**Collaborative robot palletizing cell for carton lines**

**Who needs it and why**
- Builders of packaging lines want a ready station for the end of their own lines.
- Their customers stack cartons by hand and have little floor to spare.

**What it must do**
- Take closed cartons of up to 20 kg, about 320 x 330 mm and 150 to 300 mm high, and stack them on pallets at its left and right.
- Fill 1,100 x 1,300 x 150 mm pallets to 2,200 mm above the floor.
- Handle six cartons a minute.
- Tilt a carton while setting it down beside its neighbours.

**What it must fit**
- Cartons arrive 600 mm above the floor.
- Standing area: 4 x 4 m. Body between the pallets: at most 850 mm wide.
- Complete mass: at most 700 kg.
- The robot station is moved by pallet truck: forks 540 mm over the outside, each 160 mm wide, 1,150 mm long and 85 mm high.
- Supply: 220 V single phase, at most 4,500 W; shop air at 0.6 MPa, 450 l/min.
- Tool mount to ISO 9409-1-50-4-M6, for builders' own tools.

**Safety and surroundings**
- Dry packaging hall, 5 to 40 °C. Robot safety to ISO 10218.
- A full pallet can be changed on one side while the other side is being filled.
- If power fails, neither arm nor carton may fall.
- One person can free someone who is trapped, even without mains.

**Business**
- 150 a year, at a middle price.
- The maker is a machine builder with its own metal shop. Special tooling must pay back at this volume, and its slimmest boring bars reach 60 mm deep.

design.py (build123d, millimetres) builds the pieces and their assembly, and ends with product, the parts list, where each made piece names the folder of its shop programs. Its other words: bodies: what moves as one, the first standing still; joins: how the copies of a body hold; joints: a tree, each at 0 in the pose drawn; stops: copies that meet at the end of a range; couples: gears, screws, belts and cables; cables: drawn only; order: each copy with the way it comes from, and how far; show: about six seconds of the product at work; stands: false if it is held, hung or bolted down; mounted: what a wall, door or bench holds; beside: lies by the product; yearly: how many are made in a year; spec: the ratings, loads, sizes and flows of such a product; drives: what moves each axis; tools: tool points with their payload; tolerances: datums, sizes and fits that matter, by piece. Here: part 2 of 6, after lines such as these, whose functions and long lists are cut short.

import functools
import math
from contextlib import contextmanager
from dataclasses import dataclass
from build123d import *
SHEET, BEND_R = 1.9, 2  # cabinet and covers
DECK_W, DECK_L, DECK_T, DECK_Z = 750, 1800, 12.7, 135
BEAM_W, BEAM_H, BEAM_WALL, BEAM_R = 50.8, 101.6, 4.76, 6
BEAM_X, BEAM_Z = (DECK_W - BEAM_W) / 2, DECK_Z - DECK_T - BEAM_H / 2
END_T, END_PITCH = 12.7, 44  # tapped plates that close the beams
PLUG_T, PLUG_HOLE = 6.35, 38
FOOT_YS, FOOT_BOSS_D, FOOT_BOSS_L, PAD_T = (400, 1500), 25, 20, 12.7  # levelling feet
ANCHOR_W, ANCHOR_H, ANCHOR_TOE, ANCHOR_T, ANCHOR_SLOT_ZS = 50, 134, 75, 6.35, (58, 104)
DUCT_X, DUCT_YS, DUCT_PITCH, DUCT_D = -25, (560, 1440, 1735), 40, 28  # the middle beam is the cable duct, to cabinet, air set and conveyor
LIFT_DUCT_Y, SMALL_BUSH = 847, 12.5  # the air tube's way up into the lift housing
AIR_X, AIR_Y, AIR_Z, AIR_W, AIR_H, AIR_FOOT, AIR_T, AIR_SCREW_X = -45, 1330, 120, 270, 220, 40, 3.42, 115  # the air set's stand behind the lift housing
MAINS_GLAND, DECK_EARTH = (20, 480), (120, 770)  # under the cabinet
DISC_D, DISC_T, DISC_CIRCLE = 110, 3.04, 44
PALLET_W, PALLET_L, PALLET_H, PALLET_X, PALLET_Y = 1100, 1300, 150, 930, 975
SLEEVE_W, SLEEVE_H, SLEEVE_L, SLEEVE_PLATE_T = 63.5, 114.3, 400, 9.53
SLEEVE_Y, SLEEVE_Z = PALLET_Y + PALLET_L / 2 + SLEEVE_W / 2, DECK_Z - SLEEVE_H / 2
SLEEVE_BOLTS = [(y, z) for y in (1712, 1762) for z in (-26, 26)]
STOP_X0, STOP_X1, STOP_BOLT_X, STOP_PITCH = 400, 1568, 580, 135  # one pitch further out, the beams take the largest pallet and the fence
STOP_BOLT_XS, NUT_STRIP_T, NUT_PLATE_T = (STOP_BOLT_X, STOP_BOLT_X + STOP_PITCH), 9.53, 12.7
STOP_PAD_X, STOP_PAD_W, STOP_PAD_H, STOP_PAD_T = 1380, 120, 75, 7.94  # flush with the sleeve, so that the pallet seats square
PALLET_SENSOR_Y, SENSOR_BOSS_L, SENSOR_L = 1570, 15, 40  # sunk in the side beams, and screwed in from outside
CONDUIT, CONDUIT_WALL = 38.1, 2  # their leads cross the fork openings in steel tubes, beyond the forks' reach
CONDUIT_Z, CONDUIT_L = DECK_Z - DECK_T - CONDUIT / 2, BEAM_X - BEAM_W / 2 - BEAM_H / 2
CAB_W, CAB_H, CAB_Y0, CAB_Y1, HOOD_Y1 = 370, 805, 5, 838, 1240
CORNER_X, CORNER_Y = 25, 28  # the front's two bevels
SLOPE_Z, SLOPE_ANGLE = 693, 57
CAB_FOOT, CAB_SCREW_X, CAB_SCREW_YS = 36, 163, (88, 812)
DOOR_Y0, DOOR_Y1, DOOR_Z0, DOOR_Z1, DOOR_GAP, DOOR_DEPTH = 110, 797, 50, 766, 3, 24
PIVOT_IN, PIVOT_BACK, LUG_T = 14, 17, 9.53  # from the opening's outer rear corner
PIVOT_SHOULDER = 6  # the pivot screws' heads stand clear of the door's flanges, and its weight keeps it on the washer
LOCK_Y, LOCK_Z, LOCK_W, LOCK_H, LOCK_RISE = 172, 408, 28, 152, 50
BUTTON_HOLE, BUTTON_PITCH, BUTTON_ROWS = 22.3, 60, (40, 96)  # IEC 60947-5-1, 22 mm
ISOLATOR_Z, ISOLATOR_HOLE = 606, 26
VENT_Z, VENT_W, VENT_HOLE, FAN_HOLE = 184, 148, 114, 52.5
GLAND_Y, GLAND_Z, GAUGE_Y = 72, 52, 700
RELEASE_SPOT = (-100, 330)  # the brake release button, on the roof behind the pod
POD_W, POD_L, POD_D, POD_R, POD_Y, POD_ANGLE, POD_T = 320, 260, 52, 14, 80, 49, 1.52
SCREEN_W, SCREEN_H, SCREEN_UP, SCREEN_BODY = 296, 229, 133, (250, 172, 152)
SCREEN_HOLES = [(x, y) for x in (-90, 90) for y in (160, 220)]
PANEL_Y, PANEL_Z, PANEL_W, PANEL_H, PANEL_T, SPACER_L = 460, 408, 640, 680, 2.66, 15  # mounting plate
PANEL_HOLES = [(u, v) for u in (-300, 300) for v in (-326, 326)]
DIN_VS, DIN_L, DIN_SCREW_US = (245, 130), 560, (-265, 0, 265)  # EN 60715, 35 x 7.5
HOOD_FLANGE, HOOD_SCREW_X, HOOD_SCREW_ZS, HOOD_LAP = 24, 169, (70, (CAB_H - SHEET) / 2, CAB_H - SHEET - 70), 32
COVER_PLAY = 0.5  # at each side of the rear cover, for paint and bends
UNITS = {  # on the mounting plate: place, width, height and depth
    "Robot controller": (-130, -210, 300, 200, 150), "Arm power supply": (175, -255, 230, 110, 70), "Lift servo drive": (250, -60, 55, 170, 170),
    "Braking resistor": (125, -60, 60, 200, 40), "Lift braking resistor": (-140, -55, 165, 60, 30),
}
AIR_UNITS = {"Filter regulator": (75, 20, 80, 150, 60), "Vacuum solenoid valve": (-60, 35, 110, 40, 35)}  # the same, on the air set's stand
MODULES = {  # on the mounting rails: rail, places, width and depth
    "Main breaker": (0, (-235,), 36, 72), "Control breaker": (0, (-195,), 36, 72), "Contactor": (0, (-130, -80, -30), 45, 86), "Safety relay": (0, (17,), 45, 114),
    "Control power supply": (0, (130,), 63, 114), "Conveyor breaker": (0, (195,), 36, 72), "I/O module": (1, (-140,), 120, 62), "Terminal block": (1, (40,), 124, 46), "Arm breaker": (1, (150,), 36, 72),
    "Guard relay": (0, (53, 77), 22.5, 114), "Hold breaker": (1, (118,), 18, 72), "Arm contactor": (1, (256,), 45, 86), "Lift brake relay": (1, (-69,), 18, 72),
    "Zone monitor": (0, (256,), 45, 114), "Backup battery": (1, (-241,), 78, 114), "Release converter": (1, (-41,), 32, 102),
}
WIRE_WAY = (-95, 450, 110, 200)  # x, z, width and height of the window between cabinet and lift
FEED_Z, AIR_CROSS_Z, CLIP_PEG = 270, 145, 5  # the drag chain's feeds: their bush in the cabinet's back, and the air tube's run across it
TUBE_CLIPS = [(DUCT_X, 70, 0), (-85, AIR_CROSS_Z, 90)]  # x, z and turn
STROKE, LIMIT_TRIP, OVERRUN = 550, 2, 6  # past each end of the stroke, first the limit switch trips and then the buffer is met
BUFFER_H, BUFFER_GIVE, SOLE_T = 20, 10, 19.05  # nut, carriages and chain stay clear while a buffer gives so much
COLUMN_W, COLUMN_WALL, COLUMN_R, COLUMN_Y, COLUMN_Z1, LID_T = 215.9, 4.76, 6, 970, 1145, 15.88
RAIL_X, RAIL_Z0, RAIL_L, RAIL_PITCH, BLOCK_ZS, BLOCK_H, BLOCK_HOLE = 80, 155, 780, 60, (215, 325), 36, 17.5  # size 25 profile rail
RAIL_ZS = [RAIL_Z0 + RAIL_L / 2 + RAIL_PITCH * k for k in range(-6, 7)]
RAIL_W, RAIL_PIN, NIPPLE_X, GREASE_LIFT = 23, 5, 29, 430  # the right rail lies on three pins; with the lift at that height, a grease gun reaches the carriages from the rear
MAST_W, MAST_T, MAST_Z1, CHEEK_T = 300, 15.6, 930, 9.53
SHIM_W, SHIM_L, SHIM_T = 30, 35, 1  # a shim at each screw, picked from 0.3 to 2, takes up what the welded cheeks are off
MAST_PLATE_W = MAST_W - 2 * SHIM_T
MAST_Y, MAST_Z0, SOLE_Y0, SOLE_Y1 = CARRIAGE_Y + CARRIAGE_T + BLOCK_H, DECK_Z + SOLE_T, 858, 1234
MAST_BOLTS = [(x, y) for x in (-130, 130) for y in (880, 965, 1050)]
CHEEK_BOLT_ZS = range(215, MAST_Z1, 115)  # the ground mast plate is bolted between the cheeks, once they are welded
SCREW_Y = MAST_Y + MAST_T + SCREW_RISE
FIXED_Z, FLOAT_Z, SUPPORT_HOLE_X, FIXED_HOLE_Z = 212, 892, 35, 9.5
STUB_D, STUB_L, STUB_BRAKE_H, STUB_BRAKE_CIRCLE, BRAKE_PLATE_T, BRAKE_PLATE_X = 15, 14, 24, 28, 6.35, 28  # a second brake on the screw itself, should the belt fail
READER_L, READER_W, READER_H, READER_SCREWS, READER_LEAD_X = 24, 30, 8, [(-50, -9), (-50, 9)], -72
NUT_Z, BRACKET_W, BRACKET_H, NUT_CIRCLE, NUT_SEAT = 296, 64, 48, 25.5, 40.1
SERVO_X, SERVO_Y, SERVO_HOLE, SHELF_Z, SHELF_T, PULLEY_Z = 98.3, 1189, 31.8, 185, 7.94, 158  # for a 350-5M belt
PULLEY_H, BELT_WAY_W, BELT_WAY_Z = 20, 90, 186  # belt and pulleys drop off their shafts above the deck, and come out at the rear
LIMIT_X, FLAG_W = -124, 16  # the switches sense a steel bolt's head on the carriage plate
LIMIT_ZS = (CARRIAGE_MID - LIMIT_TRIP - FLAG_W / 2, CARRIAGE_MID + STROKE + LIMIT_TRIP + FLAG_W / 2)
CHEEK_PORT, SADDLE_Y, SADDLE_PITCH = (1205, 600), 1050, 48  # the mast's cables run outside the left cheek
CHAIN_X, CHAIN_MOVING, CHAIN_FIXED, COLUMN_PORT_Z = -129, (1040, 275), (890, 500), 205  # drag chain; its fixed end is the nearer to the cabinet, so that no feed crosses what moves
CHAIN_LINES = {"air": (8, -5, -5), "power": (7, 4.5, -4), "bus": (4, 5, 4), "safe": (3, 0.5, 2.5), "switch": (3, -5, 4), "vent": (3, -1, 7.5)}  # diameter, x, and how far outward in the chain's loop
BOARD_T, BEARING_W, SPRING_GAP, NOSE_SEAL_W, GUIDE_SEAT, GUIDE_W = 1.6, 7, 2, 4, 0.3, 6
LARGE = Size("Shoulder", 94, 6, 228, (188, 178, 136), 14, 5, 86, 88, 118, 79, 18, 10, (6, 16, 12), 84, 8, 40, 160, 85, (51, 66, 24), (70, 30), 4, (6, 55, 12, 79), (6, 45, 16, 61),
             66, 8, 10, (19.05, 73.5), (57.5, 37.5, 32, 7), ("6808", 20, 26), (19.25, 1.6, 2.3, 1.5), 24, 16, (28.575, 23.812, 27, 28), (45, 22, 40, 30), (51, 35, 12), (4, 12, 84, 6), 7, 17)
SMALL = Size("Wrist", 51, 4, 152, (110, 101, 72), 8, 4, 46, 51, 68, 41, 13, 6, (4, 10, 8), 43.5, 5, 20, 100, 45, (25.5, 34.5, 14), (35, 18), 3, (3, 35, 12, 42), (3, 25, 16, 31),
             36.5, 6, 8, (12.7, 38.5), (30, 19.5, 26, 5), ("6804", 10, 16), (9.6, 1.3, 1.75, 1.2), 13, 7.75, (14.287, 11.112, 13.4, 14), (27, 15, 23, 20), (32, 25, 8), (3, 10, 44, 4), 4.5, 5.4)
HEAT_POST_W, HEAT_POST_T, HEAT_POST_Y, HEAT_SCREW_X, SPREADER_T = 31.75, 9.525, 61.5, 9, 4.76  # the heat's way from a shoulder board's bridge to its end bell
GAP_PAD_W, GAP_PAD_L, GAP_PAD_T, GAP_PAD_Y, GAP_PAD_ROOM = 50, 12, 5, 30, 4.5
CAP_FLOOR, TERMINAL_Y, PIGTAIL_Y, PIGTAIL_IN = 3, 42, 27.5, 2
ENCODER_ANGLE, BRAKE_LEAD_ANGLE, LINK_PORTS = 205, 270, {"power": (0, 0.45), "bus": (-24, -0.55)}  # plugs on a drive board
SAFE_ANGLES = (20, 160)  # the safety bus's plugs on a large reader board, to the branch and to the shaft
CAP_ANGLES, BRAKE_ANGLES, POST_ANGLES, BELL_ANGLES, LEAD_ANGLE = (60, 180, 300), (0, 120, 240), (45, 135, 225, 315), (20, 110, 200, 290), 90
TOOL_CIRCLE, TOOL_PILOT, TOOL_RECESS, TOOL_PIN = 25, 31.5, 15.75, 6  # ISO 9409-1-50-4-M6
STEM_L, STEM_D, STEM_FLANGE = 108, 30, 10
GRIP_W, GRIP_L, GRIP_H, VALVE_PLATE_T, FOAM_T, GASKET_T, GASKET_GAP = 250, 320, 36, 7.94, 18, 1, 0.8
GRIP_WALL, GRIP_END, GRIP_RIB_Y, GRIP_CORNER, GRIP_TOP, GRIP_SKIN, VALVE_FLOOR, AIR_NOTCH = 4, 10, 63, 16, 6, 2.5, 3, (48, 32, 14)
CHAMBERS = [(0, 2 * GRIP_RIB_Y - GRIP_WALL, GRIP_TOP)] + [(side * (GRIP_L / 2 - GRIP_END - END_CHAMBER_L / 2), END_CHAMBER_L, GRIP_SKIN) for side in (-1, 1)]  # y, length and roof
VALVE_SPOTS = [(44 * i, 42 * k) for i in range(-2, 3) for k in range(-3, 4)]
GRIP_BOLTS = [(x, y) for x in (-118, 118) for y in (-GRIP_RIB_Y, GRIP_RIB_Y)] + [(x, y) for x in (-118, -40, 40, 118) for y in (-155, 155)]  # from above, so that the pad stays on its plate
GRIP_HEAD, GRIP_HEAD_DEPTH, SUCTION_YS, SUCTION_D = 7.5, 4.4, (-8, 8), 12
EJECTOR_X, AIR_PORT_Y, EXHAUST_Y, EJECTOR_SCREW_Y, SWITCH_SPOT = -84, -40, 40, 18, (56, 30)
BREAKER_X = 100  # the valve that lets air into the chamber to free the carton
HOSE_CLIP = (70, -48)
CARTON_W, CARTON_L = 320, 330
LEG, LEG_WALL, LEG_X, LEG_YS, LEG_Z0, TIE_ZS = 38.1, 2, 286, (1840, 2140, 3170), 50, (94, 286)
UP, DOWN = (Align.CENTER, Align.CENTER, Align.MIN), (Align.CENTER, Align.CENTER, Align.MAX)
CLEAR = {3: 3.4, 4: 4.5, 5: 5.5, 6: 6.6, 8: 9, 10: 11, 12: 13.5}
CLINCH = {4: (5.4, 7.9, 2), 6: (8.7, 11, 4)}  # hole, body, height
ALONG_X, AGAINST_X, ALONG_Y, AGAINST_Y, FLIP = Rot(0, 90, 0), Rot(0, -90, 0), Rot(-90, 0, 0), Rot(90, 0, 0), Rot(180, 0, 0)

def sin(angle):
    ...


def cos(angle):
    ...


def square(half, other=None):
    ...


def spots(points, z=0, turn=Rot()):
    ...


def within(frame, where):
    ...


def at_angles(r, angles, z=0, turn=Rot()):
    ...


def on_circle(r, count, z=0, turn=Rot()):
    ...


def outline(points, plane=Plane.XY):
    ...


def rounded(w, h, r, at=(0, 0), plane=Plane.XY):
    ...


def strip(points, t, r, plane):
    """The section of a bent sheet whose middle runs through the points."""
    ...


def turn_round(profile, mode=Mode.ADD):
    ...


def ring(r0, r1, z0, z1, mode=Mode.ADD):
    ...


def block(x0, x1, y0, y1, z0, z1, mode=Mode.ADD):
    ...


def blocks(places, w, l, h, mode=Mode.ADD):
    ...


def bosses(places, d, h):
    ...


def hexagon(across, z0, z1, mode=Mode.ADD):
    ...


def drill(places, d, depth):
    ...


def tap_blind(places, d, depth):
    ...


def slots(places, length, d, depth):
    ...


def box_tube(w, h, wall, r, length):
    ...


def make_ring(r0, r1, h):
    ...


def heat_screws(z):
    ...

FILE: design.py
def make_brake_body(s):
    r, h, circle, _ = s.brake
    z, bore = s.brake_z, s.bearing[1] + 3
    with BuildPart() as part:
        turn_round([(bore, z), (r, z), (r, z + h, 0.5), (bore, z + h), (bore, z + 0.85 * h), (circle - 3, z + 0.85 * h), (circle - 3, z + 0.65 * h), (bore, z + 0.65 * h)])
        drill(at_angles(circle, BRAKE_ANGLES, z + h), CLEAR[3], h)
    return part.part


def make_brake_disc(s):
    _, h, circle, _ = s.brake
    z, hub = s.brake_z, s.bearing[1] + 2.5
    with BuildPart() as part:
        ring(s.bearing[1] - 0.5, hub, s.hub_z, z + h)
        ring(hub - 1, circle - 3.5, z + 0.65 * h + 0.2, z + 0.85 * h - 0.2)
    return part.part


def make_motor_ring(s):
    r, z = s.bearing[1], s.ring_z
    with BuildPart() as part:
        turn_round([(r - 0.98, z), (r + 8, z), (r + 8, z + 7), (r + 2.5, z + 7), (r + 2.5, z + 3), (r - 0.98, z + 3)])
    return part.part


def make_output_ring(s):
    with BuildPart() as part:
        ring(s.tube[2] / 2 - 0.015, s.bearing[1] + 2, s.ring_z + 3.6, s.ring_z + 7)
    return part.part


def board_hole(s):
    return s.tube[0] / 2 - 1


def make_bare_board(s):
    with BuildPart() as part:
        ring(board_hole(s), s.board_r, 0, BOARD_T)
        drill(at_angles(s.posts[0], POST_ANGLES, BOARD_T), 3.2, BOARD_T)
    return part.part


def make_drive_board(s):
    with BuildPart() as part:
        add(make_bare_board(s))
        if s is SMALL:  # for the soldered leads of motor and power
            drill(spots([(k * s.phase_pitch, PIGTAIL_Y) for k in (-1, 0, 1)], BOARD_T), 1.4, BOARD_T)
            drill(spots(square(s.plug_r - PIGTAIL_IN, 3), BOARD_T), 1.7, BOARD_T)
        else:  # under the motor's three screw terminals
            drill(spots([(k * s.phase_pitch, TERMINAL_Y) for k in (-1, 0, 1)], BOARD_T), 3.2, BOARD_T)
    return part.part


def make_reader_board(s):
    with BuildPart() as part:
        add(make_bare_board(s))
        blocks([Pos(0, s.bearing[1] + 5, -1), Pos(0, 0.5 - s.bearing[1], -1)], 5, 4, 1)
        blocks(at_angles(s.board_r - 4, [ENCODER_ANGLE], BOARD_T), 5, 9, 4)
        if s is LARGE:  # the second channel's heads, and the plugs of the safety bus
            blocks([Pos(0, -s.bearing[1] - 6, -1), Pos(0, s.bearing[1] - 1.5, -1)], 5, 4, 1)
            blocks(at_angles(s.board_r - 4, SAFE_ANGLES, BOARD_T), 5, 9, 4)
    return part.part


HEAT_POST_H = LARGE.board_z - GAP_PAD_ROOM - SPREADER_T - LARGE.brake_z


def make_heat_post():
    with BuildPart() as part:
        blocks([Pos(0, HEAT_POST_Y, 0)], HEAT_POST_W, HEAT_POST_T, HEAT_POST_H)
        drill(heat_screws(HEAT_POST_H), CLEAR[5], HEAT_POST_H)
    return part.part


def make_heat_spreader():
    edge = HEAT_POST_Y + HEAT_POST_T / 2 + 3
    half = [(GAP_PAD_W / 2 + 1, GAP_PAD_Y - GAP_PAD_L / 2 - 1), (GAP_PAD_W / 2 + 1, 45), (HEAT_POST_W / 2 + 1, edge)]
    with BuildPart() as part:
        extrude(outline(half + [(-x, y) for x, y in half[::-1]]), SPREADER_T)
        drill(heat_screws(SPREADER_T), CLEAR[5], SPREADER_T)
    return part.part


def make_gap_pad():
    with BuildPart() as part:
        blocks([Pos(0, GAP_PAD_Y, 0)], GAP_PAD_W, GAP_PAD_L, GAP_PAD_T)
    return part.part


# ---------------------------------------------------------------- gripper
def stem_profile():
    r, z = STEM_D / 2, STEM_FLANGE - STEM_L
    return [(0, -STEM_L), (35, -STEM_L), (35, z), (r, z), (r, -STEM_FLANGE), (TOOL_PILOT, -STEM_FLANGE), (TOOL_PILOT, 0, 0.5), (TOOL_RECESS - 0.02, 0), (TOOL_RECESS - 0.02, 4, 0.8), (0, 4)]


def stem_bolts(z, turn=Rot()):
    return at_angles(TOOL_CIRCLE, (0, 90, 180, 270), z, turn)


def make_stem():
    with BuildPart() as part:
        turn_round(stem_profile())
        drill(on_circle(TOOL_CIRCLE, 4), CLEAR[6], STEM_FLANGE)
        drill(at_angles(TOOL_CIRCLE, [90]), TOOL_PIN + 0.1, STEM_FLANGE)
        drill(on_circle(TOOL_CIRCLE, 4, -STEM_L, FLIP), 11, STEM_FLANGE)  # the driver's way to the upper screws
        drill(stem_bolts(-STEM_L, FLIP), 6, STEM_FLANGE)
    return part.part


def chamber(y, length, z):
    return rounded(GRIP_W - 2 * GRIP_WALL, length, GRIP_CORNER, (0, y), Plane.XY.offset(z))


def make_vacuum_body():
    w, l, depth = AIR_NOTCH
    with BuildPart() as part:
        extrude(rounded(GRIP_W, GRIP_L, 6), -GRIP_H)
        for y, length, roof in CHAMBERS:
            extrude(chamber(y, length, -roof), -GRIP_H, mode=Mode.SUBTRACT)
        for y in (-GRIP_RIB_Y, GRIP_RIB_Y):
            extrude(rounded(w, l, 12, (0, y), Plane.XY.offset(-GRIP_H)), depth, mode=Mode.SUBTRACT)
        drill(stem_bolts(0), CLEAR[6], GRIP_TOP)
        for x in (EJECTOR_X, BREAKER_X):
            drill(within(Pos(x, 0, 0), ejector_ports()), 14, GRIP_TOP)
            drill(within(Pos(x, 0, 0), ejector_holes()), CLEAR[4], GRIP_TOP)
        drill(spots([HOSE_CLIP]), CLEAR[4], GRIP_TOP)
        drill(spots([SWITCH_SPOT]), 5, GRIP_TOP)
        drill(spots(GRIP_BOLTS), CLEAR[4], GRIP_H)
        drill(spots(GRIP_BOLTS), GRIP_HEAD, GRIP_HEAD_DEPTH)
    return part.part


def make_valve_blank():
    with BuildPart() as part:
        extrude(rounded(GRIP_W, GRIP_L, 6), VALVE_PLATE_T)
    return part.part


def make_valve_plate():
    with BuildPart() as part:
        add(make_valve_blank())
        for y, length, _ in CHAMBERS:
            extrude(chamber(y, length, VALVE_FLOOR), VALVE_PLATE_T, mode=Mode.SUBTRACT)
        drill(spots(VALVE_SPOTS, VALVE_FLOOR), 10, VALVE_FLOOR)
        drill(spots(GRIP_BOLTS, VALVE_PLATE_T), 4, VALVE_PLATE_T)
    return part.part


def make_gasket():
    with BuildPart() as part:
        extrude(rounded(GRIP_W, GRIP_L, 6), GASKET_T)
        for y, length, _ in CHAMBERS:
            extrude(chamber(y, length, 0), GASKET_T, mode=Mode.SUBTRACT)
        drill(spots(GRIP_BOLTS, GASKET_T), CLEAR[4], GASKET_T)
    return part.part


def make_ejector_gasket():
    with BuildPart() as part:
        extrude(ejector_outline(), -GASKET_T)
        drill(ejector_ports(), 14, GASKET_T)
        drill(ejector_holes(), CLEAR[4], GASKET_T)
    return part.part


def make_foam_pad():
    with BuildPart() as part:
        extrude(rounded(GRIP_W - 2, GRIP_L - 2, 6), FOAM_T)
        drill(spots(VALVE_SPOTS, FOAM_T), 26, FOAM_T)
    return part.part


def make_check_valve():
    with BuildPart() as part:
        turn_round([(2, -7), (4.98, -7, 0.5), (4.98, 0), (6.5, 0), (6.5, 2), (1.5, 2), (1.5, 0), (3.5, -2), (3.5, -5)])
    return part.part


def ejector_holes():
    return spots([(0, y) for y in (-EJECTOR_SCREW_Y, EJECTOR_SCREW_Y)])


def ejector_ports():
    return spots([(0, AIR_PORT_Y), (0, EXHAUST_Y)])


def suction_ports():
    return spots([(0, y) for y in SUCTION_YS], -24, FLIP)


def make_strainer():
    r = SUCTION_D / 2
    with BuildPart() as part:
        turn_round([(r - 0.8, -5), (r + 0.02, -5, 0.3), (r + 0.02, 0), (r + 1, 0), (r + 1, 0.5), (0, 0.5), (0, 0), (r - 0.8, 0)])
        drill(on_circle(3.4, 6, 0.5) + [Pos(0, 0, 0.5)], 2.8, 0.5)
    return part.part


def ejector_outline():
    return rounded(36, 110, 8)


PORT_H = GASKET_GAP + GRIP_TOP + 3


def make_ejector():
    with BuildPart() as part:
        extrude(ejector_outline(), -24)
        bosses(ejector_ports(), 13.8, PORT_H)
        drill([port * Pos(0, 0, PORT_H) for port in ejector_ports()], 10, 24)
        drill(suction_ports(), SUCTION_D, 10)
        drill(ejector_holes(), 4, 10)
    return part.part


VENT_INLET, VENT_PLUG, VENT_BORE = Pos(0, AIR_PORT_Y, PORT_H), Pos(0, EXHAUST_Y, PORT_H), 10


def make_vent_valve():
    """It has the ejector's flange: one neck takes in air, the other is its socket."""
    with BuildPart() as part:
        extrude(ejector_outline(), -24)
        bosses(ejector_ports(), 13.8, PORT_H)
        drill([VENT_INLET], SUCTION_D, 6)
        drill([VENT_INLET], VENT_BORE, PORT_H + 10)
        drill([Pos(0, AIR_PORT_Y, -24) * FLIP], VENT_BORE, 12)
        drill([VENT_PLUG], 8, 6)
        drill(ejector_holes(), 4, 10)
    return part.part


def make_air_elbow():
    with BuildPart() as part:
        turn_round([(0, -6), (5, -6), (5, 0), (6.5, 0), (6.5, 15, 2), (0, 15)])
        bosses([Pos(0, 0, 8) * ALONG_X], 12, 18)
        drill([Pos(18, 0, 8) * ALONG_X], 8.2, 20)
        drill([Pos(0, 0, 8)], 6, 14)
    return part.part


def make_vacuum_switch():
    with BuildPart() as part:
        turn_round([(0, -6), (2.5, -6), (2.5, 0), (6, 0), (6, 12, 1), (0, 12)])
        hexagon(12, 0, 4)
    return part.part


def make_carton(h):
    with BuildPart() as part:
        Box(CARTON_W, CARTON_L, h, align=DOWN)
        block(4 - CARTON_W / 2, CARTON_W / 2 - 4, 4 - CARTON_L / 2, CARTON_L / 2 - 4, 4 - h, -4, Mode.SUBTRACT)
    return part.part


# ---------------------------------------------------------------- base
def duct_holes(ys=DUCT_YS):
    return [(DUCT_X, y + side * DUCT_PITCH / 2) for y in ys for side in (-1, 1)]


def cabinet_bolts():
    return [(side * CAB_SCREW_X, y) for side in (-1, 1) for y in CAB_SCREW_YS]


def disc_screws(z):
    return [Pos(DUCT_X, DUCT_YS[2], 0) * p for p in at_angles(DISC_CIRCLE, (0, 120, 240), z)]


def air_screws(z):
    return spots([(x, 14 - AIR_FOOT) for x in (-AIR_SCREW_X, AIR_SCREW_X)], z)


def make_deck():
    with BuildPart() as part:
        extrude(rounded(DECK_W, DECK_L, 2, (0, DECK_L / 2)), -DECK_T)
        drill(spots(duct_holes()), DUCT_D, DECK_T)
        drill(spots(MAST_BOLTS), 12, DECK_T)
        drill(spots(cabinet_bolts()), 8, DECK_T)
        drill(spots([(DUCT_X, LIFT_DUCT_Y)]), SMALL_BUSH, DECK_T)
        drill(disc_screws(0), 4, DECK_T)
        drill(spots([DECK_EARTH]) + within(Pos(AIR_X, AIR_Y, 0), air_screws(0)), 6, DECK_T)
        drill(spots([MAINS_GLAND]), 20, DECK_T)  # M20 x 1.5
    return part.part


def make_side_beam():
    """Lies along y once it is placed: its own y points down."""
    with BuildPart() as part:
        box_tube(BEAM_W, BEAM_H, BEAM_WALL, BEAM_R, DECK_L - 2 * END_T)
        drill([Pos(BEAM_W / 2, BEAM_Z - SLEEVE_Z - z, y - END_T) * ALONG_X for y, z in SLEEVE_BOLTS], CLEAR[10], BEAM_W)
        drill([Pos(BEAM_W / 2, BEAM_Z - CONDUIT_Z, PALLET_SENSOR_Y - END_T) * ALONG_X], FOOT_BOSS_D, BEAM_W)
        drill([Pos(0, BEAM_H / 2, y - END_T) * ALONG_Y for y in FOOT_YS], FOOT_BOSS_D, BEAM_WALL)
    return part.part


MIDDLE_Y0 = DISC_T + PLUG_T


def make_middle_beam():
    with BuildPart() as part:
        box_tube(BEAM_H, BEAM_H, BEAM_WALL, BEAM_R, DECK_L - MIDDLE_Y0)
        drill([Pos(x, -BEAM_H / 2, y - MIDDLE_Y0) * AGAINST_Y for x, y in (*duct_holes(), MAINS_GLAND, (DUCT_X, LIFT_DUCT_Y))], DUCT_D + 2, BEAM_WALL)
        drill([Pos(BEAM_H / 2, BEAM_Z - CONDUIT_Z, PALLET_SENSOR_Y - MIDDLE_Y0) * ALONG_X], SMALL_BUSH, BEAM_H)
    return part.part


def make_conduit():
    with BuildPart() as part:
        box_tube(CONDUIT, CONDUIT, CONDUIT_WALL, 4, CONDUIT_L)
    return part.part


def make_pallet_sensor():
    with BuildPart() as part:
        turn_round([(0, -SENSOR_L - 12), (4, -SENSOR_L - 12), (4, -SENSOR_L), (6, -SENSOR_L, 0.5), (6, 7, 0.5), (0, 7)])
        hexagon(17, 0, 5)
    return part.part


def make_plate(w, l, t, r, holes=(), d=0):
    with BuildPart() as part:
        extrude(rounded(w, l, r), t)
        if holes:
            drill(spots(holes, t), d, t)
    return part.part


def make_beam_end():
    return make_plate(BEAM_W, BEAM_H, END_T, BEAM_R, [(0, -END_PITCH / 2), (0, END_PITCH / 2)], 10)


NUT_PLATE_Y = (SLEEVE_BOLTS[0][0] + SLEEVE_BOLTS[-1][0]) / 2


def make_nut_plate():
    """Inside a side beam, behind the sleeve's screws."""
    return make_plate(80, 74, NUT_PLATE_T, 4, [(y - NUT_PLATE_Y, z) for y, z in SLEEVE_BOLTS], 10)


def make_nut_strip():
    """Inside a stop beam, behind the holes that set it."""
    return make_plate(2 * STOP_PITCH + 40, 30, NUT_STRIP_T, 4, [(k * STOP_PITCH, 0) for k in (-1, 0, 1)], 8)


def make_duct_plug():
    return make_plate(BEAM_H, BEAM_H, PLUG_T, BEAM_R, square(PLUG_HOLE), 4)


def make_duct_cover():
    return make_plate(BEAM_H, BEAM_H, DISC_T, BEAM_R, square(PLUG_HOLE), CLEAR[4])


def make_foot_pad():
    return make_plate(LEG, LEG, PAD_T, 4, [(0, 0)], 12)


def make_cable_disc():
    with BuildPart() as part:
        Cylinder(DISC_D / 2, DISC_T, align=UP)
        drill(spots([(0, -DUCT_PITCH / 2), (0, DUCT_PITCH / 2)], DISC_T), DUCT_D + 1, DISC_T)
        drill(at_angles(DISC_CIRCLE, (0, 120, 240), DISC_T), CLEAR[4], DISC_T)
    return part.part

def make_anchor_bracket():
    t = ANCHOR_T
    with BuildPart() as part:
        extrude(strip([(-t / 2, ANCHOR_H), (-t / 2, t / 2), (-ANCHOR_TOE, t / 2)], t, 8, Plane.YZ), ANCHOR_W / 2, both=True)
        fillet(part.edges().filter_by(Axis.Y).group_by(Axis.Z)[-1] + part.edges().filter_by(Axis.Z).group_by(Axis.Y)[0], 8)
        slots([Pos(0, 0, z) * ALONG_Y * Rot(0, 0, 90) for z in ANCHOR_SLOT_ZS], 36, CLEAR[10], t)
        drill([Pos(0, 24 - ANCHOR_TOE, t)], 14, t)
    return part.part


def make_sleeve_plate():
    y0, y1 = SLEEVE_Y - SLEEVE_W / 2, SLEEVE_BOLTS[-1][0] + 22
    with BuildPart() as part:
        extrude(rounded(y1 - y0, SLEEVE_H, BEAM_R, ((y0 + y1) / 2 - SLEEVE_Y, 0)), SLEEVE_PLATE_T)
        drill(spots([(y - SLEEVE_Y, z) for y, z in SLEEVE_BOLTS], SLEEVE_PLATE_T), CLEAR[10], SLEEVE_PLATE_T)
    return part.part


SLEEVE_X0 = DECK_W / 2 + SLEEVE_PLATE_T


def make_stop_sleeve():
    with BuildPart() as part:
        box_tube(SLEEVE_W, SLEEVE_H, BEAM_WALL, BEAM_R, SLEEVE_L)
        drill([Pos(SLEEVE_W / 2, 0, x - SLEEVE_X0) * ALONG_X for x in STOP_BOLT_XS], CLEAR[8], BEAM_WALL)
    return part.part


def make_stop_beam():
    length = STOP_X1 - STOP_X0
    with BuildPart() as part:
        box_tube(BEAM_W, BEAM_H, BEAM_WALL, BEAM_R, length)
        drill([Pos(BEAM_W / 2, 0, STOP_BOLT_X - STOP_X0 + k * STOP_PITCH) * ALONG_X for k in (-1, 0, 1)], CLEAR[8], BEAM_WALL)
        drill([Pos(0, BEAM_H / 2, length - 40) * ALONG_Y], 20, BEAM_H)  # takes the arm of the folding fence
    return part.part


def make_stop_pad():
    return make_plate(STOP_PAD_W, STOP_PAD_H, STOP_PAD_T, 6)


def grid_deck(openings, drains, triangles=()):
    """The pallet's outline, pierced by openings given as x, y, width and length, by round drain holes and by triangles."""
    polygons = [[(x + u * w / 2, y + v * l / 2) for u, v in ((-1, -1), (1, -1), (1, 1), (-1, 1))] for x, y, w, l in openings] + list(triangles)
    holes = [Wire.make_polygon(points) for points in polygons] + [Wire.make_circle(4.5, Plane((x, y, 0))) for x, y in drains]
    return Face(rounded(PALLET_W, PALLET_L, 36).face().outer_wire(), holes)


def make_pallet():
    """Grid deck on nine hollow blocks and ribbed runners."""
    w, l, floor, deck, post = PALLET_W / 2, PALLET_L / 2, 24, 28, (185, 205)
    plain = lambda i, k: (i in (0, 1, 6, 7) and k in (2, 6)) or (i > 6 and k > 7)
    cells = [(sx * (112 + 44 * i), sy * (118 + 52 * k), 34, 42) for sx, sy in square(1) for i in range(10) for k in range(10) if not plain(i, k)]
    cells += [(sx * 420, sy * 560, 26, 90) for sx, sy in square(1)]
    gussets = [[(sx * x, sy * y) for x, y in points] for sx, sy in square(1) for points in (((445, 530), (515, 612), (445, 612)), ((460, 520), (525, 520), (525, 598)))]
    pads = [(sx * (134 + 264 * i) + u, sy * (222 + 208 * k) + v) for sx, sy in square(1) for i in (0, 1) for k in (0, 1) for u, v in square(20, 11)]
    cells += [(33 * i, sy * y, 20, 116) for i in range(-2, 3) for sy in (-1, 1) for y in (160, 295, 430, 565)]
    cells += [(132 * i + 66, 34 * k, 116, 20) for i in range(-4, 4) for k in range(-2, 3)]
    (fork_x, fork_w), (fork_y, fork_l) = [(half / 2 - size / 4, half - 1.5 * size) for half, size in zip((w, l), post)]
    xs, ys = [side * fork_x + 53 * i for side in (-1, 1) for i in range(-2, 3)], [side * fork_y + 56 * (i + 0.5) for side in (-1, 1) for i in range(-3, 3)]
    runners = [(x, y, fork_w - 12, fork_l - 12) for x, y in square(fork_x, fork_y)]
    runners += [(x, middle + 56 * k, 47, 50) for x in xs for middle in (114 - l, 0, l - 114) for k in (-1, 0, 1)]
    runners += [(middle + 50 * k, y, 44, 50) for y in ys for middle in (104 - w, 0, w - 104) for k in (-1, 0, 1)]
    ramps = [(x, side * (l - 15)) for x in xs for side in (-1, 1)] + [(side * (w - 15), y) for y in ys for side in (-1, 1)]
    with BuildSketch(Plane.XY.offset(floor)) as posts:
        with GridLocations(PALLET_W / 2 - post[0] / 2, PALLET_L / 2 - post[1] / 2, 3, 3):
            Rectangle(*post)
            Rectangle(post[0] - 36, post[1] - 36, mode=Mode.SUBTRACT)
        RectangleRounded(PALLET_W, PALLET_L, 36, mode=Mode.INTERSECT)
    with BuildSketch() as corners:
        RectangleRounded(PALLET_W + 2, PALLET_L + 2, 37)
        RectangleRounded(PALLET_W - 12, PALLET_L - 12, 30, mode=Mode.SUBTRACT)
        Rectangle(PALLET_W - 80, 2 * PALLET_L, mode=Mode.SUBTRACT)
        Rectangle(2 * PALLET_W, PALLET_L - 80, mode=Mode.SUBTRACT)
    with BuildPart() as cuts:
        extrude([face.moved(Pos(0, 0, 8 + 28 * k)) for k in range(4) for face in corners.faces()], 22)
        for side, other in square(1):  # lead-ins for the forks
            extrude(outline([(side * l, 8), (side * l, floor), (side * (l - 26), floor)], Plane.YZ.offset(other * fork_x)), fork_w / 2, both=True)
            extrude(outline([(side * w, 8), (side * w, floor), (side * (w - 26), floor)], Plane.XZ.offset(other * fork_y)), fork_l / 2, both=True)
    with BuildPart() as part:
        extrude(grid_deck(runners, ramps), floor)
        extrude(posts.sketch, PALLET_H - deck - floor)
        add(cuts.part, mode=Mode.SUBTRACT)
        extrude(grid_deck(cells, pads, gussets).moved(Pos(0, 0, PALLET_H - deck)), deck)
        plugs = square(266, 560) + square(310, 352)  # seats of the anti-slip plugs
        bosses(spots(plugs, PALLET_H - deck), 34, deck)
        drill(spots(plugs, PALLET_H), 18, 2)
    return part.part


# ---------------------------------------------------------------- cabinet: z from the deck
INNER, SIDE_Y0 = CAB_W / 2 - SHEET, CAB_Y0 + CORNER_Y + 1
SLOPE = Pos(0, CAB_Y0, SLOPE_Z) * Rot(SLOPE_ANGLE, 0, 0)
POD = Pos(0, POD_Y, CAB_H) * Rot(POD_ANGLE, 0, 0)
BEVEL = math.degrees(math.atan2(CORNER_Y, CORNER_X))
BEVEL_END = (INNER + SHEET / 2 * sin(BEVEL), SIDE_Y0 - SHEET / 2 * cos(BEVEL))
BEVEL_L = (BEVEL_END[1] - CAB_Y0 - SHEET / 2) / sin(BEVEL)
FRONT_H = SLOPE_Z - SHEET * cos(SLOPE_ANGLE)
PIVOT = (CAB_W / 2 - PIVOT_IN, DOOR_Y1 - PIVOT_BACK)
BUTTONS = [(BUTTON_PITCH * k, BUTTON_ROWS[0]) for k in range(-2, 3)] + [(BUTTON_PITCH * k, BUTTON_ROWS[1]) for k in (-2, 2)]
POD_PORT_Y = POD_Y + 32


def under_slope(y):
    return SLOPE_Z + ((y - CAB_Y0) * sin(SLOPE_ANGLE) - SHEET) / cos(SLOPE_ANGLE)


def on_front(points, z):
    return [Pos(x, CAB_Y0, z + v) * AGAINST_Y for x, v in points]


def make_cabinet_front():
    (x1, y1), y0 = BEVEL_END, CAB_Y0 + SHEET / 2
    x0, run = x1 - BEVEL_L * cos(BEVEL), BEVEL_L - 3
    with BuildPart() as part:
        extrude(strip([(-x1, y1), (-x0, y0), (x0, y0), (x1, y1)], SHEET, BEND_R, Plane.XY), FRONT_H)
        for side in (-1, 1):
            flank = Plane((side * x1, y1, 0), x_dir=(side * cos(BEVEL), sin(BEVEL), 0), z_dir=(sin(BEVEL), -side * cos(BEVEL), 0))
            extrude(outline([(-run, FRONT_H), (0, FRONT_H), (0, under_slope(y1 - SHEET / 2 * cos(BEVEL)))], flank), SHEET / 2, both=True)
        drill(on_front([(0, 0)], VENT_Z), VENT_HOLE, SHEET)
        drill(on_front(square(FAN_HOLE), VENT_Z) + on_front(square(ISOLATOR_HOLE), ISOLATOR_Z), CLEAR[4], SHEET)
        drill(on_front([(0, 0)], ISOLATOR_Z), 12, SHEET)
    return part.part


def side_gland(side):
    """The socket for the light curtain or gate switch of the pallet on that side."""
    return Pos(side * CAB_W / 2, GLAND_Y, GLAND_Z) * Rot(0, side * 90, 0)


def make_cabinet_side(side):
    x, top = side * (INNER + SHEET / 2), CAB_H - SHEET
    knee = CAB_Y0 + ((top - SLOPE_Z) * cos(SLOPE_ANGLE) + SHEET) / sin(SLOPE_ANGLE)
    with BuildPart() as part:
        extrude(strip([(x, top), (x, SHEET / 2), (side * (CAB_W / 2 - CAB_FOOT), SHEET / 2)], SHEET, BEND_R, Plane.XZ.offset(-SIDE_Y0)), CAB_Y1 - SIDE_Y0, dir=(0, 1, 0))
        corner = [(SIDE_Y0, under_slope(SIDE_Y0)), (knee - 2 * cos(SLOPE_ANGLE), top - 2 * sin(SLOPE_ANGLE)), (knee + 2, top), (SIDE_Y0, top)]
        extrude(outline(corner, Plane.YZ.offset(x)), SHEET, both=True, mode=Mode.SUBTRACT)
        drill(spots([(side * CAB_SCREW_X, y) for y in CAB_SCREW_YS], SHEET), CLEAR[8], SHEET)
        if side > 0:
            block(INNER - 1, CAB_W, DOOR_Y0, DOOR_Y1, DOOR_Z0, DOOR_Z1, Mode.SUBTRACT)
        drill([side_gland(side)], 20.3, SHEET)
    return part.part


def make_cabinet_roof():
    start = (SLOPE * Pos(0, 0, -SHEET / 2)).position
    top = CAB_H - SHEET / 2
    knee = start.Y + (top - start.Z) * cos(SLOPE_ANGLE) / sin(SLOPE_ANGLE)
    with BuildPart() as part:
        extrude(strip([(start.Y, start.Z), (knee, top), (CAB_Y1, top)], SHEET, BEND_R, Plane.YZ), CAB_W / 2, both=True)
        for side in (-1, 1):
            corner = [(side * (CAB_W / 2 - CORNER_X), 0), (side * CAB_W / 2, 0), (side * CAB_W / 2, (CORNER_Y - 1) / cos(SLOPE_ANGLE))]
            extrude(outline(corner, Plane(SLOPE)), 2 * SHEET, both=True, mode=Mode.SUBTRACT)
        drill([SLOPE * p for p in spots(BUTTONS)] + spots([(0, GAUGE_Y), RELEASE_SPOT], CAB_H), BUTTON_HOLE, SHEET)
        drill([Pos(0, POD_PORT_Y, CAB_H)], 36, SHEET)
    return part.part


def hood_bolts():
    return [(side * HOOD_SCREW_X, z) for side in (-1, 1) for z in HOOD_SCREW_ZS]


def make_cabinet_back():
    x, z, w, h = WIRE_WAY
    with BuildPart() as part:
        block(-INNER, INNER, SHEET + BEND_R, CAB_H - SHEET, 0, SHEET)
        extrude(rounded(w, h, 20, (x, z)), SHEET, mode=Mode.SUBTRACT)
        drill(spots(hood_bolts(), SHEET), CLEAR[4], SHEET)
        drill(spots([(CHAIN_X, FEED_Z)], SHEET), DUCT_D, SHEET)
        drill(spots([clip[:2] for clip in TUBE_CLIPS], SHEET), CLIP_PEG, SHEET)
    return part.part


def make_tube_clip():
    rise, peg = LIFT_DUCT_Y - CAB_Y1, CLIP_PEG / 2
    with BuildPart() as part:
        block(-6, 6, -6, 6, 0, rise + 3)
        turn_round([(0, -6), (peg - 0.8, -6), (peg + 0.4, -SHEET), (peg, -SHEET), (peg, 0), (0, 0)])
        drill([Pos(0, 6, rise) * ALONG_Y], CHAIN_LINES["air"][0], 12)
    return part.part


def lock_screws():
    return [(0, LOCK_RISE - 28), (0, -LOCK_H / 2 + 16)]


DOOR_FACE = Pos(CAB_W / 2, LOCK_Y, LOCK_Z) * Plane.YZ.location


def make_door():
    x0, x1, inset = CAB_W / 2 - DOOR_DEPTH, CAB_W / 2 - SHEET / 2, SHEET + BEND_R
    y0, y1, z0, z1 = DOOR_Y0 + DOOR_GAP, DOOR_Y1 - DOOR_GAP, DOOR_Z0 + DOOR_GAP, DOOR_Z1 - DOOR_GAP
    with BuildPart() as part:
        across = [(x0, y0 + SHEET / 2), (x1, y0 + SHEET / 2), (x1, y1 - SHEET / 2), (x0, y1 - SHEET / 2)]
        upright = [(x0, z0 + SHEET / 2), (x1, z0 + SHEET / 2), (x1, z1 - SHEET / 2), (x0, z1 - SHEET / 2)]
        extrude(strip(across, SHEET, BEND_R, Plane.XY.offset(z0 + inset)), z1 - z0 - 2 * inset, dir=(0, 0, 1))
        extrude(strip(upright, SHEET, BEND_R, Plane.XZ.offset(-y0 - inset)), y1 - y0 - 2 * inset, dir=(0, 1, 0))
        drill([Pos(*PIVOT, z1)], 8.2, z1 - z0)
        drill([DOOR_FACE * Pos(0, LOCK_RISE, 0)], BUTTON_HOLE, SHEET)
        drill([DOOR_FACE * p for p in spots(lock_screws())], CLEAR[4], SHEET)
    return part.part


def make_door_lug():
    return make_plate(2 * (PIVOT_IN - SHEET), 30, LUG_T, 2, [(0, 0)], 6)


def make_pivot_screw():
    tip = -PIVOT_SHOULDER - 8
    with BuildPart() as part:
        turn_round([(0, tip), (3, tip, 0.6), (3, -PIVOT_SHOULDER), (4, -PIVOT_SHOULDER), (4, 0), (6.5, 0), (6.5, 5.5, 0.5), (0, 5.5)])
        hexagon(4, 2.5, 5.5, Mode.SUBTRACT)
    return part.part


STRIKE, STRIKE_WALL, STRIKE_LAP, SILL_LEG = 28.575, 3.175, 6, 19.05  # the angles that the door shuts on
STRIKE_L, SILL_L = DOOR_Z1 - DOOR_Z0 + 2 * (STRIKE_LAP - SILL_LEG), DOOR_Y1 - DOOR_Y0 - 45
STRIKES = {"Door strike": (STRIKE, STRIKE_L), "Door sill": (SILL_LEG, SILL_L)}


def make_door_strike(leg, length):
    with BuildPart() as part:
        block(0, STRIKE, 0, leg, 0, length)
        block(STRIKE_WALL, STRIKE, STRIKE_WALL, leg, 0, length, Mode.SUBTRACT)
    return part.part


def make_door_gasket():
    """One strip round the top, the latch's side and the bottom; the shut door presses it to 3.3."""
    x, y, w = INNER - STRIKE + STRIKE_WALL, DOOR_Y0 - STRIKE_LAP + SILL_L, 10
    with BuildPart() as part:
        block(x, x + 5, DOOR_Y0, y, DOOR_Z0, DOOR_Z1)
        block(x, x + 5, DOOR_Y0 + w, y, DOOR_Z0 + w, DOOR_Z1 - w, Mode.SUBTRACT)
    return part.part


CAM_Z = -SHEET - STRIKE - 0.1


def make_lock_case():
    with BuildPart() as part:
        extrude(rounded(LOCK_W, LOCK_H, 10), 8)
        bosses([Pos(0, LOCK_RISE, -20)], 22, 20)
        bosses([Pos(0, -LOCK_H / 2 + 36, 8)], 16, 3)
        drill([Pos(0, LOCK_RISE, 8)], 12.1, 28)
        drill(spots(lock_screws(), 0, FLIP), 4, 7)
    return part.part


def make_lock_handle():
    with BuildPart() as part:
        extrude(rounded(20, 88, 8, (0, -32), Plane.XY.offset(8.1)), 7)
        turn_round([(0, CAM_Z), (6, CAM_Z), (6, -22), (8, -22), (8, -20.1), (6, -20.1), (6, 9), (0, 9)])
        block(-4, 4, -4, 4, CAM_Z - 3.9, CAM_Z)
        drill([Pos(0, 0, CAM_Z - 3.9) * FLIP], 4, 10)
    return part.part


def make_lock_cam():
    with BuildPart() as part:
        blade = rounded(66, 20, 9, (-22, 0), Plane.XY.offset(CAM_Z - 2.2))
        extrude(blade, -1.8)
        extrude(blade, 2.2, taper=72)  # the ramp that draws the door onto its gasket
        bosses([Pos(0, 0, CAM_Z - 4)], 18, 4)
        block(-4.05, 4.05, -4.05, 4.05, CAM_Z - 4, CAM_Z, Mode.SUBTRACT)
    return part.part


def pod_foot(z):
    """Where the roof cuts the pod, at that depth behind its face."""
    return -z * cos(POD_ANGLE) / sin(POD_ANGLE)


def make_pod_band():
    x, y = (POD_W - POD_T) / 2, POD_L - POD_T / 2
    with BuildPart() as part:
        extrude(strip([(-x, 0), (-x, y), (x, y), (x, 0)], POD_T, POD_R, Plane.XY), POD_D, dir=(0, 0, -1))
        extrude(outline([(0, 0), (pod_foot(-POD_D), -POD_D), (0, -POD_D)], Plane.YZ), POD_W, both=True, mode=Mode.SUBTRACT)
    return part.part


def pod_panel(y0):
    with BuildSketch() as sketch:
        with Locations((0, y0)):
            Rectangle(POD_W - 2 * POD_T, POD_L - POD_T - y0, align=(Align.CENTER, Align.MIN))
        fillet(sketch.vertices().group_by(Axis.Y)[-1], POD_R)
    return sketch.sketch


def make_pod_front():
    w, h, y = SCREEN_BODY
    with BuildPart() as part:
        extrude(pod_panel(pod_foot(-POD_T)), -POD_T)
        extrude(rounded(w + 2, h + 2, 4, (0, y)), -POD_T, mode=Mode.SUBTRACT)
    return part.part


def make_pod_back():
    with BuildPart() as part:
        extrude(pod_panel(pod_foot(-POD_D)), POD_T)
        drill(spots(SCREEN_HOLES, POD_T), CLEAR[4], POD_T)
    return part.part


def screen_holes():
    return spots(SCREEN_HOLES, POD_T - POD_D, FLIP)


def make_touchscreen():
    w, h, y = SCREEN_BODY
    with BuildPart() as part:
        extrude(rounded(SCREEN_W, SCREEN_H, 6, (0, SCREEN_UP)), 5)
        extrude(rounded(w, h, 4, (0, y)), 8 - POD_D)
        bosses(spots(SCREEN_HOLES, POD_T - POD_D), 12, 8)
        drill(screen_holes(), 4, 10)
        blocks([Pos(0, SCREEN_UP, 4)], SCREEN_W - 44, SCREEN_H - 42, 1, Mode.SUBTRACT)
    return part.part


def make_screen_glass():
    with BuildPart() as part:
        blocks([Pos(0, SCREEN_UP, 4)], SCREEN_W - 44, SCREEN_H - 42, 1)
    return part.part


def barrel(length):
    """The threaded barrel and contact block of a 22 mm panel device."""
    return [(0, -length), (9.5, -length), (9.5, -14), (11, -14), (11, 0)]


def make_button():
    with BuildPart() as part:
        turn_round(barrel(46) + [(14.5, 0), (14.5, 11, 1.5), (11.5, 11), (11.5, 15, 1.5), (0, 15)])
    return part.part


def make_release_button():
    """Its collar stands above the cap, so that nothing laid on it presses it."""
    with BuildPart() as part:
        turn_round(barrel(46) + [(14.5, 0), (14.5, 18, 0.8), (12, 18), (12, 11), (0, 11)])
    return part.part


def make_stop_button():
    with BuildPart() as part:
        turn_round(barrel(46) + [(14.5, 0), (14.5, 10), (10, 10), (10, 17), (20, 19), (20, 32, 3), (0, 33)])
    return part.part


def make_legend_holder():
    with BuildPart() as part:
        extrude(rounded(30, 46, 3, (0, 8)), 1.5)
        blocks([Pos(0, 22, 1)], 24, 12, 1, Mode.SUBTRACT)
        drill([Pos(0, 0, 1.5)], BUTTON_HOLE, 1.5)
    return part.part


def make_legend_card():
    with BuildPart() as part:
        blocks([Pos(0, 22, 1)], 24, 12, 0.5)
    return part.part


def make_gauge():
    with BuildPart() as part:
        turn_round(barrel(24) + [(0, 0)])
        extrude(rounded(36, 36, 3), 26)
        blocks([Pos(0, 3, 25.5)], 26, 16, 1, Mode.SUBTRACT)
    return part.part


def make_isolator_plate():
    with BuildPart() as part:
        extrude(rounded(68, 68, 5), 4)
        bosses([Pos(0, 0, 4)], 62, 14)
        drill([Pos(0, 0, 18)], 8.1, 18)
        drill(spots(square(ISOLATOR_HOLE), 4), CLEAR[4], 4)
        drill(spots(square(ISOLATOR_HOLE), 18), 8, 14)
    return part.part


def make_isolator_knob():
    with BuildPart() as part:
        turn_round([(0, -12), (4, -12), (4, 18), (30, 18), (30, 24, 2), (0, 24)])
        extrude(rounded(14, 56, 5, plane=Plane.XY.offset(24)), 14)
    return part.part


def make_isolator_switch():
    with BuildPart() as part:
        extrude(rounded(64, 70, 3), -58)
        drill([Pos()], 8.1, 12)
        drill(spots(square(ISOLATOR_HOLE)), 4, 10)
    return part.part


def make_vent_grille():
    with BuildPart() as part:
        extrude(rounded(VENT_W, VENT_W, 5), 12)
        for k in range(11):
            y = 11.6 * (k - 5) + 3
            extrude(outline([(y - 4.5, 12), (y + 3, 12), (y + 7, 7), (y - 0.5, 7)], Plane.YZ), VENT_W / 2 - 5, both=True, mode=Mode.SUBTRACT)
        drill([Pos(0, 0, 7)], VENT_HOLE, 7)
        drill(spots(square(FAN_HOLE), 0, FLIP), 4, 6.5)
    return part.part


def make_fan():
    with BuildPart() as part:
        extrude(rounded(120, 120, 6), 25)
        ring(21, VENT_HOLE / 2, 0, 25, Mode.SUBTRACT)
        blocks([Rot(0, 0, a) * Pos(0, 0, 22) for a in (45, 135)], 118, 5, 3)
        blocks(at_angles(36, range(0, 360, 52), 4, Rot(55, 0, 0)), 36, 1.5, 24)
        drill(spots(square(FAN_HOLE), 25), CLEAR[4], 25)
    return part.part


FAN_GUARD_T = 2.5


def make_fan_guard():
    with BuildPart() as part:
        for r in range(9, 58, 8):
            ring(r - 0.8, r + 0.8, 1, FAN_GUARD_T)
        blocks([Rot(0, 0, a) for a in (45, 135)], 2 * math.hypot(FAN_HOLE, FAN_HOLE), 1.6, FAN_GUARD_T)
        bosses(spots(square(FAN_HOLE)), 8.5, FAN_GUARD_T)
        drill(spots(square(FAN_HOLE), FAN_GUARD_T), CLEAR[4], FAN_GUARD_T)
    return part.part


def unit_holes(name):
    _, _, w, h, _ = (UNITS | AIR_UNITS)[name]
    return square(w / 2 + 7, h / 2 - 10) if w > 100 and h > 100 else [(-w / 2 - 7, h / 2 - 10), (w / 2 + 7, 10 - h / 2)]


def make_unit(name):
    """A cased unit with two ears, cooling ribs and a strip of terminals."""
    _, _, w, h, d = (UNITS | AIR_UNITS)[name]
    with BuildPart() as part:
        extrude(rounded(w + 28, h, 2), 2)
        extrude(rounded(w, h, 2), d)
        blocks(spots([(0, h * k / 14) for k in range(-5, 2)], d - 2), w - 12, h / 28, 2, Mode.SUBTRACT)
        blocks([Pos(0, 0.32 * h, d)], w - 14, h / 8, 6)
        drill(spots(unit_holes(name), 2), CLEAR[4], 2)
    return part.part


def make_filter_regulator():
    name = "Filter regulator"
    _, _, w, h, d = AIR_UNITS[name]
    with BuildPart() as part:
        extrude(rounded(w + 28, h, 2), 2)
        block(-w / 2, w / 2, -5, 35, 2, d)
        bosses([Pos(12, 35, d / 2 + 2) * ALONG_Y], 36, 40)
        bosses([Pos(12, -5, d / 2 + 2) * AGAINST_Y], 42, 70)
        bosses([Pos(12, 15, d)], 38, 12)
        bosses([Pos(-26, 35, d / 2) * ALONG_Y], 22, 22)
        drill(spots(unit_holes(name), 2), CLEAR[4], 2)
    return part.part


def din_screws():
    return [(u, v) for u in DIN_SCREW_US for v in DIN_VS]


def unit_screws(units):
    return [(u + x, v + y) for name, (u, v, *_) in units.items() for x, y in unit_holes(name)]


def plate_nuts():
    return din_screws() + unit_screws(UNITS)


AIR_FACE = Location(Plane((0, 0, AIR_Z), x_dir=(-1, 0, 0), z_dir=(0, 1, 0)))


def make_air_stand():
    t = AIR_T
    with BuildPart() as part:
        extrude(strip([(-t / 2, AIR_H), (-t / 2, t / 2), (-AIR_FOOT, t / 2)], t, 4, Plane.YZ), AIR_W / 2, both=True)
        fillet(part.edges().filter_by(Axis.Y).group_by(Axis.Z)[-1], 8)
        drill(air_screws(t), CLEAR[6], t)
        drill(within(AIR_FACE, spots(unit_screws(AIR_UNITS))), 4, t)
    return part.part


def make_mounting_plate():
    with BuildPart() as part:
        extrude(rounded(PANEL_W, PANEL_H, 5), -PANEL_T)
        drill(spots(PANEL_HOLES), CLEAR[6], PANEL_T)
        drill(spots(plate_nuts()), CLINCH[4][0], PANEL_T)
    return part.part


def make_plate_boss():
    return make_ring(3, 9.525, SPACER_L)


def make_din_rail():
    half = [(13.5, 0), (13.5, 6.5), (17.5, 6.5), (17.5, 7.5), (12.5, 7.5), (12.5, 1)]
    with BuildPart() as part:
        extrude(outline(half + [(-y, z) for y, z in half[::-1]], Plane.YZ), DIN_L / 2, both=True)
        drill(spots([(u, 0) for u in DIN_SCREW_US], 1), CLEAR[4], 1)
    return part.part


def make_module(name):
    _, _, w, d = MODULES[name]
    half = [(17.5, 7.5), (17.5, 6.5), (16.9, 6.5), (17.9, 4), (42, 4), (42, 0.7 * d), (23, 0.7 * d), (23, d)]
    with BuildPart() as part:
        extrude(outline(half + [(-y, z) for y, z in half[::-1]], Plane.YZ), w / 2, both=True)
        count = min(int(w / 11), 8)
        drill(spots([(w * ((k + 0.5) / count - 0.5), y) for k in range(count) for y in (-33, 33)], 0.7 * d), 5, 5)
    return part.part


# ---------------------------------------------------------------- lift housing
HOOD_H, HOOD_SIDE_Y1, HOOD_LAP_Y = CAB_H - SHEET, HOOD_Y1 - 5, HOOD_Y1 - 20


def make_hood_side():
    x, y = INNER + SHEET / 2, CAB_Y1 + SHEET / 2
    with BuildPart() as part:
        extrude(strip([(CAB_W / 2 - HOOD_FLANGE, y), (x, y), (x, HOOD_SIDE_Y1)], SHEET, BEND_R, Plane.XY), HOOD_H / 2, both=True)
        drill([p for z in HOOD_SCREW_ZS for p in hood_nuts(z - HOOD_H / 2)], CLINCH[4][0], SHEET)
    return part.part


def hood_nuts(z):
    return [Pos(HOOD_SCREW_X, CAB_Y1 + SHEET, z) * ALONG_Y, Pos(INNER, HOOD_LAP_Y, z) * AGAINST_X]


def make_hood_top():
    with BuildPart() as part:
        block(-CAB_W / 2, CAB_W / 2, CAB_Y1 + 1 - COLUMN_Y, HOOD_SIDE_Y1 - COLUMN_Y, 0, SHEET)
        extrude(rounded(COLUMN_W + 6, COLUMN_W + 6, COLUMN_R + 3), SHEET, mode=Mode.SUBTRACT)
    return part.part


def make_rear_cover():
    x, y = CAB_W / 2 + COVER_PLAY + SHEET / 2, HOOD_Y1 - SHEET / 2
    with BuildPart() as part:
        extrude(strip([(-x, HOOD_Y1 - HOOD_LAP), (-x, y), (x, y), (x, HOOD_Y1 - HOOD_LAP)], SHEET, BEND_R, Plane.XY), CAB_H, dir=(0, 0, 1))
        drill([Pos(CAB_W, HOOD_LAP_Y, z) * ALONG_X for z in HOOD_SCREW_ZS], CLEAR[4], 2 * CAB_W)
        slots([Pos(x, HOOD_Y1, CAB_H - 90 - 14 * k) * ALONG_Y for x in (-55, 55) for k in range(7)], 90, 6, SHEET)  # the cooling air's way out
    return part.part


def make_brush():
    with BuildPart() as part:
        extrude(rounded(COLUMN_W + 32, COLUMN_W + 32, 10), -6)
        extrude(rounded(COLUMN_W + 1, COLUMN_W + 1, COLUMN_R), -6, mode=Mode.SUBTRACT)
    return part.part


# ---------------------------------------------------------------- lift: all but the column
MAST_BACK, SLOT_Z0, SLOT_Z1 = MAST_Y + MAST_T, NUT_Z - BRACKET_H - OVERRUN - BUFFER_GIVE - 1, NUT_Z + STROKE + OVERRUN + BUFFER_H
SUPPORT_BOLTS = [(x, FIXED_Z + z) for x, z in square(SUPPORT_HOLE_X, FIXED_HOLE_Z)] + [(x, FLOAT_Z) for x in (-SUPPORT_HOLE_X, SUPPORT_HOLE_X)]
RAIL_PINS, MAST_MID = [(RAIL_X + (RAIL_W + RAIL_PIN) / 2, z) for z in RAIL_ZS[::6]], MAST_Y + MAST_T / 2
STUB_Z, TENSION_Z, END_WASHER_T = MAST_Z1 - STUB_BRAKE_H, SHELF_Z - SHELF_T / 2, 2
BLOCK_BOLTS = [(side * RAIL_X + x, z + dz) for side in (-1, 1) for z in BLOCK_ZS for x, dz in square(BLOCK_HOLE)]
CHAIN_BOLT, CHAIN_END_H, INSERT_H = 22, 30, 16
SADDLE_SCREWS = [(SADDLE_Y, CHEEK_PORT[1] + side * SADDLE_PITCH / 2) for side in (-1, 1)]


def make_mast_sole():
    w, way = MAST_W / 2 + CHEEK_T, BELT_WAY_W / 2
    with BuildPart() as part:
        extrude(outline([(-w, SOLE_Y0, 8), (w, SOLE_Y0, 8), (w, SOLE_Y1), (w - 20, SOLE_Y1), (w - 20, MAST_BACK), (way, MAST_BACK), (way, MAST_Y), (-way, MAST_Y), (-way, SOLE_Y1), (-w, SOLE_Y1)]), SOLE_T)
        drill(spots(MAST_BOLTS, SOLE_T), CLEAR[12], SOLE_T)
    return part.part


def make_mast_plate(w=MAST_PLATE_W):
    half = [(BELT_WAY_W / 2, BELT_WAY_Z, 5), (BELT_WAY_W / 2, MAST_Z0), (w / 2, MAST_Z0, 9), (w / 2, MAST_Z1)]
    with BuildPart() as part:
        extrude(outline(half + [(-x, *rest) for x, *rest in half[::-1]]), MAST_T)
        extrude(rounded(BRACKET_W + 6, SLOT_Z1 - SLOT_Z0, 5, (0, (SLOT_Z0 + SLOT_Z1) / 2)), MAST_T, mode=Mode.SUBTRACT)
        drill(spots([(side * RAIL_X, z) for side in (-1, 1) for z in RAIL_ZS], MAST_T), 6, MAST_T)
        drill(spots(SUPPORT_BOLTS, MAST_T), 8, MAST_T)
        drill(spots([(LIMIT_X, z) for z in LIMIT_ZS], MAST_T), 12, MAST_T)  # M12 x 1
        drill(spots(RAIL_PINS, MAST_T), RAIL_PIN, MAST_T)
        drill(spots([(side * (RAIL_X + NIPPLE_X + 3), z + GREASE_LIFT) for side in (-1, 1) for z in BLOCK_ZS], MAST_T), 22, MAST_T)
        tap_blind([Pos(side * w / 2, z, MAST_T / 2) * Rot(0, side * 90, 0) for side in (-1, 1) for z in CHEEK_BOLT_ZS], 8, 18)
        tap_blind([Pos(x, MAST_Z1, MAST_T / 2) * ALONG_Y for x in (-BRAKE_PLATE_X, BRAKE_PLATE_X)], 6, 13)
    return part.part


def make_shim():
    with BuildPart() as part:
        extrude(rounded(SHIM_L, SHIM_W, 2, (SHIM_L / 2 - MAST_T / 2, 0)), SHIM_T)
        slots([Pos(-10, 0, SHIM_T)], 20 + CLEAR[8], CLEAR[8], SHIM_T)
    return part.part

def make_mast_cheek():
    """Its ear carries the drag chain's fixed end."""
    y, z = CHAIN_FIXED
    with BuildPart() as part:
        extrude(outline([(SOLE_Y0 + 20, MAST_Z0), (SOLE_Y1, MAST_Z0), (SOLE_Y1, MAST_Z1, 15), (MAST_Y - 15, MAST_Z1), (SOLE_Y0 + 20, MAST_Z0 + 90)]), CHEEK_T)
        extrude(rounded(140, 40, 6, (y + 38, z - CHAIN_END_H / 2)), CHEEK_T)
        drill(spots(SADDLE_SCREWS, CHEEK_T), 4, CHEEK_T)
        drill(spots([(y + side * CHAIN_BOLT, z - CHAIN_END_H / 2) for side in (-1, 1)], CHEEK_T), CLEAR[6], CHEEK_T)
        drill(spots([CHEEK_PORT], CHEEK_T), DUCT_D, CHEEK_T)
        drill(spots([(MAST_MID, z) for z in CHEEK_BOLT_ZS], CHEEK_T), CLEAR[8], CHEEK_T)
        drill(spots([(SERVO_Y, TENSION_Z)], CHEEK_T), CLEAR[5], CHEEK_T)
    return part.part


def make_servo_shelf():
    with BuildPart() as part:
        block(-MAST_W / 2 - SERVO_X, MAST_W / 2 - SERVO_X, MAST_BACK + 0.5 - SERVO_Y, SOLE_Y1 - SERVO_Y, 0, SHELF_T)
        drill([Pos(-SERVO_X, SCREW_Y - SERVO_Y, SHELF_T)], 48, SHELF_T)
        drill(within(Pos(-SERVO_X, SCREW_Y - SERVO_Y, SHELF_T), spots(READER_SCREWS)), CLEAR[4], SHELF_T)
        drill([Pos(READER_LEAD_X - SERVO_X, SCREW_Y - SERVO_Y, SHELF_T)], 16, SHELF_T)
        slots([Pos(0, 0, SHELF_T)], 74, 70.4, SHELF_T)
        slots(spots(square(SERVO_HOLE), SHELF_T), 10.6, CLEAR[6], SHELF_T)
    return part.part
